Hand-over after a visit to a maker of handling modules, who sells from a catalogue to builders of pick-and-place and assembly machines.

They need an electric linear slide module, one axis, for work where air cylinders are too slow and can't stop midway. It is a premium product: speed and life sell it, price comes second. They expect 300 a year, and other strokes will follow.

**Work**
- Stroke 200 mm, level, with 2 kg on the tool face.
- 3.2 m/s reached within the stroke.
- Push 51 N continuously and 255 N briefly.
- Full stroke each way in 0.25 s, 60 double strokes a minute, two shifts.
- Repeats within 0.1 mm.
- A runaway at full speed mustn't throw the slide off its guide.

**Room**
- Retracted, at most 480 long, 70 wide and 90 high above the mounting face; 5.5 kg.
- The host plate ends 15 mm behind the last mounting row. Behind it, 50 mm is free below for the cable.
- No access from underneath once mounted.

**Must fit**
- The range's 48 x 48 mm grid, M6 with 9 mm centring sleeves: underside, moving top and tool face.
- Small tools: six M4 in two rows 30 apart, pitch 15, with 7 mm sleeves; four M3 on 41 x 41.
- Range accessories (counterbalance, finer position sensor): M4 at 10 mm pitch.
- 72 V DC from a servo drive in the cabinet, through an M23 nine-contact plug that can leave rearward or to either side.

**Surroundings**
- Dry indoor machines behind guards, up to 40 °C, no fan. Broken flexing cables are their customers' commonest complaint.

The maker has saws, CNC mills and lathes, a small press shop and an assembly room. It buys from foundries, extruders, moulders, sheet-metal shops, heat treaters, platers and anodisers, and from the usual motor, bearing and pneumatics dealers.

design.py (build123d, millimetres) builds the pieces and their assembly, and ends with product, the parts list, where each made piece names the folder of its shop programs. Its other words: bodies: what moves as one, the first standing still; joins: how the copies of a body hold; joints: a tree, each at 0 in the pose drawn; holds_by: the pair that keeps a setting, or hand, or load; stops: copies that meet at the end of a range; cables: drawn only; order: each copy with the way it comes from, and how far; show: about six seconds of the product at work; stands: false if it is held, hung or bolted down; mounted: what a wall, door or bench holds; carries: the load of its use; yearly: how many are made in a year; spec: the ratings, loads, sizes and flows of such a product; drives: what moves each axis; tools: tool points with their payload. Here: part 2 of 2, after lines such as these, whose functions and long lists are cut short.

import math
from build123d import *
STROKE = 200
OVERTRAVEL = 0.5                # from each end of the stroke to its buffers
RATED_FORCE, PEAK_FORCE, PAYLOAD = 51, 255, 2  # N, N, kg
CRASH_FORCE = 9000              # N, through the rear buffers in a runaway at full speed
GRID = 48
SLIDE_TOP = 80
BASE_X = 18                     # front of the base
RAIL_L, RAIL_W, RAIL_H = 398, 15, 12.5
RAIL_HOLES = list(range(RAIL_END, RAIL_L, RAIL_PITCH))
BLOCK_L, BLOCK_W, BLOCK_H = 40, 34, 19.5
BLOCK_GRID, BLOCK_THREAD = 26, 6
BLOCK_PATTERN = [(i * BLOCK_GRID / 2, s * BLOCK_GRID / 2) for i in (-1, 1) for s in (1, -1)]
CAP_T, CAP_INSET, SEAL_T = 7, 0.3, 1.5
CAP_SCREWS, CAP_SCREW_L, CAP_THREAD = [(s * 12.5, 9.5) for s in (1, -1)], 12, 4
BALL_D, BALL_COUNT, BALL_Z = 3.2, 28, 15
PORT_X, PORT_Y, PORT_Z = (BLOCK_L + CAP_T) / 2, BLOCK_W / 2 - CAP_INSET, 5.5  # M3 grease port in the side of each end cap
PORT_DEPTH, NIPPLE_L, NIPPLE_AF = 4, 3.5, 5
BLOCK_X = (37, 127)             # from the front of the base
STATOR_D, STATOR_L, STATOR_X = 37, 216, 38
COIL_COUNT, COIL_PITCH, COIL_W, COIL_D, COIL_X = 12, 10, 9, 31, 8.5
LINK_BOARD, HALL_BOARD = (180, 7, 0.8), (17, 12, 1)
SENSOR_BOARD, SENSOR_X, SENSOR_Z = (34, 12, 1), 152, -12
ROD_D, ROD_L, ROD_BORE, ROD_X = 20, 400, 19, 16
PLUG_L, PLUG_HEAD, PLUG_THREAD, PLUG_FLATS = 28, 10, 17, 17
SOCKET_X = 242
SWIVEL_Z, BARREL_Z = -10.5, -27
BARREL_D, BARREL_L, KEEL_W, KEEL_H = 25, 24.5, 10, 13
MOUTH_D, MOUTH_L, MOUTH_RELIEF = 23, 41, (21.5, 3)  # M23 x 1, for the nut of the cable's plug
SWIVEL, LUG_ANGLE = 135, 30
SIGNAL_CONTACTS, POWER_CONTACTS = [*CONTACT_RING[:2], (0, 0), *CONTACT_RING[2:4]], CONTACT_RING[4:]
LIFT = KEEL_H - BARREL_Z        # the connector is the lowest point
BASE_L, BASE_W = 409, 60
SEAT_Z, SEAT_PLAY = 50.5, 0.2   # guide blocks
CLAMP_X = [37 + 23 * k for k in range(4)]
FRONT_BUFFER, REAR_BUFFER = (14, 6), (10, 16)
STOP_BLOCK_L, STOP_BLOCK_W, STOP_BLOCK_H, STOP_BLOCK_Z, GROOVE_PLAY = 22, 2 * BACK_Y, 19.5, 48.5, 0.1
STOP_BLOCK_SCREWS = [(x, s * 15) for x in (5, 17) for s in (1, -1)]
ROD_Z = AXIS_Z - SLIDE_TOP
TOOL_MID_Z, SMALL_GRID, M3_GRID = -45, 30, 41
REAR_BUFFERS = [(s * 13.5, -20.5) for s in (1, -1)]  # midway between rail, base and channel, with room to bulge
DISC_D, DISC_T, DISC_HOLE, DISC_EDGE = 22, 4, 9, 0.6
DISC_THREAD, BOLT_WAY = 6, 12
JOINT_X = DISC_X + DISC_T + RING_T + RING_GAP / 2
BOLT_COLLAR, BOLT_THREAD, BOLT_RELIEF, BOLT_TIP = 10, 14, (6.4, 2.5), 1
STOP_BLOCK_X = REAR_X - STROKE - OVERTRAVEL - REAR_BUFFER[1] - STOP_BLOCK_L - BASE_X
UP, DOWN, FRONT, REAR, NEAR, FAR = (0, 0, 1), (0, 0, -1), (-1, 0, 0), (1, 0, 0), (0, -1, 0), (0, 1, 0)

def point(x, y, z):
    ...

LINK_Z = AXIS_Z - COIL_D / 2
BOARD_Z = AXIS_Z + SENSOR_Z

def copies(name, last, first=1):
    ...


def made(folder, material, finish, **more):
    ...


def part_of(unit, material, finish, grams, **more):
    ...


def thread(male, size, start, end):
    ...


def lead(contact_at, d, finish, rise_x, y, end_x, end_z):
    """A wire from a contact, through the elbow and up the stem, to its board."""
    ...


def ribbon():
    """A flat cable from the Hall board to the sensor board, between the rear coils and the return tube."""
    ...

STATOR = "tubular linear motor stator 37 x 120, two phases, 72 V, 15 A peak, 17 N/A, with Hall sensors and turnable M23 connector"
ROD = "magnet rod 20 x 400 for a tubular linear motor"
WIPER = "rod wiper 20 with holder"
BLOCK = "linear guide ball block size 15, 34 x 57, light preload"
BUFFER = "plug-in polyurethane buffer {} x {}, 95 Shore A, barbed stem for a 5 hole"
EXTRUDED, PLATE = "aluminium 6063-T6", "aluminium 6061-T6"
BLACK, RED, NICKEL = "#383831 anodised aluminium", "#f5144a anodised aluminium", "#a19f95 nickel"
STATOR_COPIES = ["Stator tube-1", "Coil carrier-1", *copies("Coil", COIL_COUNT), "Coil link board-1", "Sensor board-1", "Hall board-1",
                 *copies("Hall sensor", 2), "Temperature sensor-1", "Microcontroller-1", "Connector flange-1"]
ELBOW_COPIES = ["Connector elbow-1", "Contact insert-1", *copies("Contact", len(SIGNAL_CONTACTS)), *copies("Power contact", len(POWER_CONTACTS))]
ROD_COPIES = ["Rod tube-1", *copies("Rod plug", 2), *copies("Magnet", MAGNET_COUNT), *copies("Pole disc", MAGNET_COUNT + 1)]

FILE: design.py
BLOCK_PARTS = {"Guide block": 1, "Block end cap": 2, "Block seal": 2, "Ball chain": 2, "Seal screw": 4, "Port plug": 1}
BLOCK_COPIES = [[c for name, n in BLOCK_PARTS.items() for c in copies(name, (k + 1) * n, k * n + 1)] for k in (0, 1)]

product = {
    "name": "Electric linear slide, 200 mm stroke",
    "yearly": 300,
    "pieces": {
        "Base": made("base", EXTRUDED, BLACK),
        "Slide channel": made("slide_channel", EXTRUDED, RED),
        "Front plate": made("front_plate", PLATE, BLACK, threads=[thread(False, DISC_D, [0, 0, ROD_Z], [DISC_THREAD, 0, ROD_Z])]),
        "Rear plate": made("rear_plate", PLATE, BLACK),
        "Stator stop": made("stator_stop", PLATE, BLACK),
        "Stop block": made("stop_block", PLATE, BLACK),
        "Fixing disc": made("fixing_disc", "stainless steel 303", "stainless steel", threads=[thread(True, DISC_D, [0, 0, 0], [DISC_T, 0, 0])]),
        "Rod bolt": made("rod_bolt", "alloy steel 42CrMo4", "zinc steel",
                         threads=[thread(True, 8, [ROD_X - JOINT_X + BOLT_RELIEF[1], 0, 0], [ROD_X - JOINT_X + BOLT_THREAD, 0, 0])]),
        "Seat ring": made("seat_ring", "phosphor bronze", "bronze"),

        "Stator tube": part_of(STATOR, "steel", "steel", 320),
        "Coil carrier": part_of(STATOR, "acetal (POM)", "ivory plastic", 35),
        "Coil": part_of(STATOR, "copper", "copper", 23),
        "Coil link board": part_of(STATOR, "FR4", "green plastic", 2),
        "Sensor board": part_of(STATOR, "FR4", "green plastic", 1.3),
        "Hall board": part_of(STATOR, "FR4", "green plastic", 0.7),
        "Hall sensor": part_of(STATOR, "epoxy", "black plastic", 0.01),
        "Temperature sensor": part_of(STATOR, "epoxy", "black plastic", 0.01),
        "Microcontroller": part_of(STATOR, "epoxy", "black plastic", 0.15),
        "Connector flange": part_of(STATOR, "zinc", NICKEL, 25),
        "Connector elbow": part_of(STATOR, "zinc", NICKEL, 75, threads=[
            thread(True, MOUTH_D, [BARREL_L + MOUTH_RELIEF[1], 0, BARREL_Z - SWIVEL_Z], [MOUTH_L, 0, BARREL_Z - SWIVEL_Z])]),
        "Contact insert": part_of(STATOR, "PBT-GF30", "black plastic", 3),
        "Contact": part_of(STATOR, "brass", "gold", 0.13),
        "Power contact": part_of(STATOR, "brass", "gold", 0.5),
        "Wiper holder": part_of(WIPER, "acetal (POM)", "ivory plastic", 9),
        "Wiper lip": part_of(WIPER, "rubber NBR", "black rubber", 1.5),
        "Rod tube": part_of(ROD, "stainless steel 304", "stainless steel", 90),
        "Rod plug": part_of(ROD, "stainless steel 304", "stainless steel", 54, threads=[thread(False, 8, [0, 0, 0], [PLUG_THREAD, 0, 0])]),
        "Magnet": part_of(ROD, "neodymium", NICKEL, 33),
        "Pole disc": part_of(ROD, "soft iron", "blackened steel", 8.5),

        "Rail": part_of(f"linear guide profile rail size 15 x {RAIL_L}, hardened and ground", "hardened steel", "steel", 500),
        "Guide block": part_of(BLOCK, "hardened steel", "steel", 128, threads=[
            *[thread(False, 4, [x, y, 0], [x, y, BLOCK_THREAD]) for x, y in BLOCK_PATTERN],
            *[thread(False, 2.5, [end * BLOCK_L / 2, y, z], [end * (BLOCK_L / 2 - CAP_THREAD), y, z]) for end in (-1, 1) for y, z in CAP_SCREWS]]),
        "Block end cap": part_of(BLOCK, "acetal (POM)", "black plastic", 4, threads=[
            thread(False, 3, [CAP_T / 2, PORT_Y, PORT_Z], [CAP_T / 2, PORT_Y - PORT_DEPTH - 0.5, PORT_Z])]),
        "Block seal": part_of(BLOCK, "rubber NBR", "black rubber", 1),
        "Seal screw": part_of(BLOCK, "steel", "blackened steel", 0.5, threads=[thread(True, 2.5, [0, 0, 0], [0, 0, -CAP_SCREW_L])]),
        "Port plug": part_of(BLOCK, "steel", "blackened steel", 0.2, threads=[thread(True, 3, [0, 0, 0], [-PORT_DEPTH, 0, 0])]),
        "Ball chain": part_of(BLOCK, "bearing steel 100Cr6", "chrome", 4),
        "Grease nipple": part_of("funnel-type grease nipple M3", "steel", "zinc steel", 0.7, threads=[thread(True, 3, [0, 0, 0], [-PORT_DEPTH, 0, 0])]),
        "Buffer": part_of(BUFFER.format(*REAR_BUFFER), "TPU", "#c8862a rubber", 1.6),
        "Front buffer": part_of(BUFFER.format(*FRONT_BUFFER), "TPU", "#c8862a rubber", 1.2),

        # The clamp's screws, class 8.8, go to CLAMP_TORQUE and on by CLAMP_TURN, before the stator stop's are tightened.
        # The others, N m: M3 1.1, M4 2.6, M5 5.2, rod bolt 10, fixing disc 5
        "Front screw": {"bought": "ISO4762 M5x20", "finish": "zinc steel"},
        "Rear screw": {"bought": "ISO4762 M5x16", "finish": "zinc steel"},
        "Rail screw": {"bought": "ISO4762 M4x12", "finish": "zinc steel"},
        "Stop block screw": {"bought": "ISO7380 M4x25", "finish": "zinc steel"},
        "Stator stop screw": {"bought": "ISO4762 M3x10", "finish": "zinc steel"},
        "Block screw": {"bought": "ISO7380 M4x8", "finish": "zinc steel"},
        "Clamp screw": {"bought": "ISO4762 M3x20", "finish": "zinc steel"},
        "Dowel": {"bought": "ISO2338 3x10"},
    },
    "bodies": {
        "base": ["Base-1"],
        "slide": ["Slide channel-1", "Rail-1", *copies("Rail screw", len(RAIL_HOLES)), "Front plate-1", *copies("Front screw", 6), "Rear plate-1",
                  *copies("Rear screw", 6), *copies("Dowel", 4), *copies("Buffer", 2), *copies("Front buffer", 2),
                  "Fixing disc-1", *copies("Seat ring", 2), "Rod bolt-1", *ROD_COPIES],
        "connector": ELBOW_COPIES,
    },
    "joins": [
        # The slit base grips the stator all round, and alone holds it against rearward thrust; it goes in with heat paste.
        ["Base-1", "Stator tube-1", "clamp"],
        # The wiper is pushed on the stator's nose, and the stator stop shuts it in.
        ["Wiper holder-1", "Coil carrier-1", "press"],
        *[[c, "Rod tube-1", "weld"] for c in copies("Rod plug", 2)],
        *[[c, "Slide channel-1", "press"] for c in copies("Dowel", 4)],
        *[[c, "Rear plate-1", "press"] for c in copies("Buffer", 2)],
        *[[c, "Front plate-1", "press"] for c in copies("Front buffer", 2)],
    ],
    "joints": [
        {"name": "stroke", "type": "slide", "on": "base", "moves": "slide", "at": point(BASE_X + sum(BLOCK_X) / 2, 0, SEAT_Z + BALL_Z), "axis": FRONT,
         "range": [-OVERTRAVEL, STROKE + OVERTRAVEL]},
        {"name": "connector swivel", "type": "hinge", "on": "base", "moves": "connector", "at": point(SOCKET_X, 0, SWIVEL_Z), "axis": UP,
         "range": [-SWIVEL, SWIVEL], "holds_by": ["Connector flange-1", "Connector elbow-1"]},
    ],
    # The drive keeps to 0 to 200, brakes the slide itself, and touches the buffers only to find home.
    # Each pair takes 10 J: the loaded slide at 2 m/s, or its fall through the whole stroke. In a runaway at 3.2 m/s (24 J) the rear pair
    # gives 7 mm at 9 kN, which the stop block holds; the front pair gives its 2.5 mm, and the plate then lands flat on the base's end.
    "stops": [
        {"joint": "stroke", "at": -OVERTRAVEL, "between": ["Front buffer-1", "Stator stop-1"]},
        {"joint": "stroke", "at": STROKE + OVERTRAVEL, "between": ["Buffer-1", "Stop block-1"]},
        *[{"joint": "connector swivel", "at": end, "between": ["Connector elbow-1", "Connector flange-1"]} for end in (-SWIVEL, SWIVEL)],
    ],
    # 17 N/A: 51 N at 3 A without a fan, 255 N at 15 A
    "drives": [{"joint": "stroke", "by": ["Stator tube-1", "Rod tube-1"], "rated": RATED_FORCE, "peak": PEAK_FORCE, "speed": 3200, "brake": False}],
    "tools": [{"on": "Front plate-1", "at": point(0, 0, SLIDE_TOP + TOOL_MID_Z), "payload_kg": PAYLOAD}],
    # The servo drive stands in the cabinet, and its cable ends at the connector.
    # The stop button acts through a two-channel safety relay, as a category 1 stop: the drive brakes at peak force (from 3.2 m/s in 60 ms),
    # and safe torque off follows after 0.2 s. If the mains fail, it brakes on its DC link; on a fault, a relay shorts both phases.
    # Power: 72 V DC, 3 A continuous, 15 A peak, from the drive's two bridges; the four power contacts to the coil link board, phases A+, A-, B+, B-.
    # Sensors: 5 V, 0.1 A from the drive; the five signal contacts to the sensor board: 5 V, ground, temperature, sine, cosine.
    # A flat cable of five cores goes on from there to the Hall board, with both Hall sensors and the temperature sensor.
    # The screen is on the connector's shell, and the earth lead goes to the bare M4 thread in the foot. There is no brake and no fan.
    # Fuse, current limit and temperature cut-out are the drive's; the host machine's guard keeps hands from the slide.
    "cables": [
        *[lead(POWER_CONTACTS[k], 1.2, f"{colour} plastic", -2, 2 * k - 3, STATOR_X + COIL_X + LINK_BOARD[0] - 2, LINK_Z + 0.6)
          for k, colour in enumerate(("red", "pink", "blue", "grey"))],
        *[lead(SIGNAL_CONTACTS[k], 0.7, f"{colour} plastic", 2, 3 - 1.5 * k, STATOR_X + SENSOR_X + SENSOR_BOARD[0], BOARD_Z - SENSOR_BOARD[2] / 2)
          for k, colour in enumerate(("white", "brown", "black", "yellow", "green"))],
        ribbon(),
    ],
    "order": [
        {"put": ["Base-1"]},
        {"put": ["Stop block-1"], "from": UP, "travel": 30},
        {"put": copies("Stop block screw", len(STOP_BLOCK_SCREWS)), "from": UP, "travel": 35},
        {"put": ["Stator stop-1"], "from": FRONT, "travel": 25},
        {"put": copies("Stator stop screw", 2), "from": FRONT, "travel": 25},
        {"group": "front block", "steps": [{"put": BLOCK_COPIES[0]}, {"put": ["Grease nipple-1"], "from": FAR, "travel": 15}]},
        {"group": "rear block", "steps": [{"put": BLOCK_COPIES[1]}, {"put": ["Grease nipple-2"], "from": FAR, "travel": 15}]},
        {"group": "slide", "steps": [
            {"put": ["Slide channel-1"]},
            {"put": ["Rail-1"], "from": DOWN, "travel": 50},
            {"put": copies("Rail screw", len(RAIL_HOLES)), "from": DOWN, "travel": 55},
            {"put": copies("Dowel", 2), "from": FRONT, "travel": 15},
            {"put": copies("Dowel", 4, 3), "from": REAR, "travel": 15},
            {"put": ["@rear block"], "from": FRONT, "travel": BLOCK_X[1] + 50},
            {"put": ["@front block"], "from": FRONT, "travel": BLOCK_X[0] + 50}]},
        # The rail holds both blocks in line, and presses them to their shoulder, while they are screwed down through the empty bore.
        {"put": ["@slide"], "from": UP, "travel": 50},
        {"put": copies("Block screw", 8), "from": DOWN, "travel": 65},
        {"group": "motor", "steps": [{"put": STATOR_COPIES + ELBOW_COPIES}, {"put": ["Wiper holder-1", "Wiper lip-1"], "from": FRONT, "travel": 20}]},
        {"put": ["@motor"], "from": REAR, "travel": BASE_L + 10},
        {"put": copies("Clamp screw", len(CLAMP_X)), "from": FAR, "travel": 45},
        {"group": "end plate", "steps": [{"put": ["Rear plate-1"]}, {"put": copies("Buffer", 2), "from": FRONT, "travel": 15}]},
        {"put": ["@end plate"], "from": REAR, "travel": 35},
        {"put": copies("Rear screw", 6), "from": REAR, "travel": 30},
        {"put": ROD_COPIES, "from": FRONT, "travel": ROD_L + 20},
        {"group": "tool plate", "steps": [{"put": ["Front plate-1"]}, {"put": copies("Front buffer", 2), "from": REAR, "travel": 15}]},
        {"put": ["@tool plate"], "from": FRONT, "travel": 30},
        {"put": copies("Front screw", 6), "from": FRONT, "travel": 35},
        {"put": ["Seat ring-1"], "from": FRONT, "travel": 25},
        {"put": ["Rod bolt-1"], "from": FRONT, "travel": 40},
        {"put": ["Seat ring-2"], "from": FRONT, "travel": 20},
        {"put": ["Fixing disc-1"], "from": FRONT, "travel": 15},
    ],
    "show": [
        {"move": {"stroke": STROKE}, "seconds": 1.2},
        {"move": {"stroke": 0}, "seconds": 1},
        {"move": {"stroke": 70}, "seconds": 0.6},
        {"move": {"stroke": 140}, "seconds": 0.6},
        {"move": {"stroke": STROKE}, "seconds": 0.6},
        {"move": {"stroke": 0}, "seconds": 0.6},
        {"move": {"stroke": STROKE}, "seconds": 0.6},
        {"move": {"stroke": 0}, "seconds": 0.8},
    ],
    "carries": [{"on": ["Front plate-1"], "newtons": 9.81 * PAYLOAD}],
    "stands": False,
    "mounted": ["Base-1"],
    "spec": {
        "size": [BASE_X + BASE_L, BASE_W, SLIDE_TOP + LIFT],
        "grams": 4800,
        "volts": 72,
        "mates": [*[[name, f"holes {GRID}"] for name in ("Base-1", "Slide channel-1", "Front plate-1")], ["Connector elbow-1", "M23x1"]],
        "loads": [{"on": "Front plate-1", "newtons": PEAK_FORCE, "way": REAR, "at": point(0, 0, SLIDE_TOP + TOOL_MID_Z)},
                  {"on": "Stop block-1", "newtons": CRASH_FORCE, "way": FRONT,
                   "at": point(BASE_X + STOP_BLOCK_X + STOP_BLOCK_L, 0, SLIDE_TOP + REAR_BUFFERS[0][1])}],
    },
}
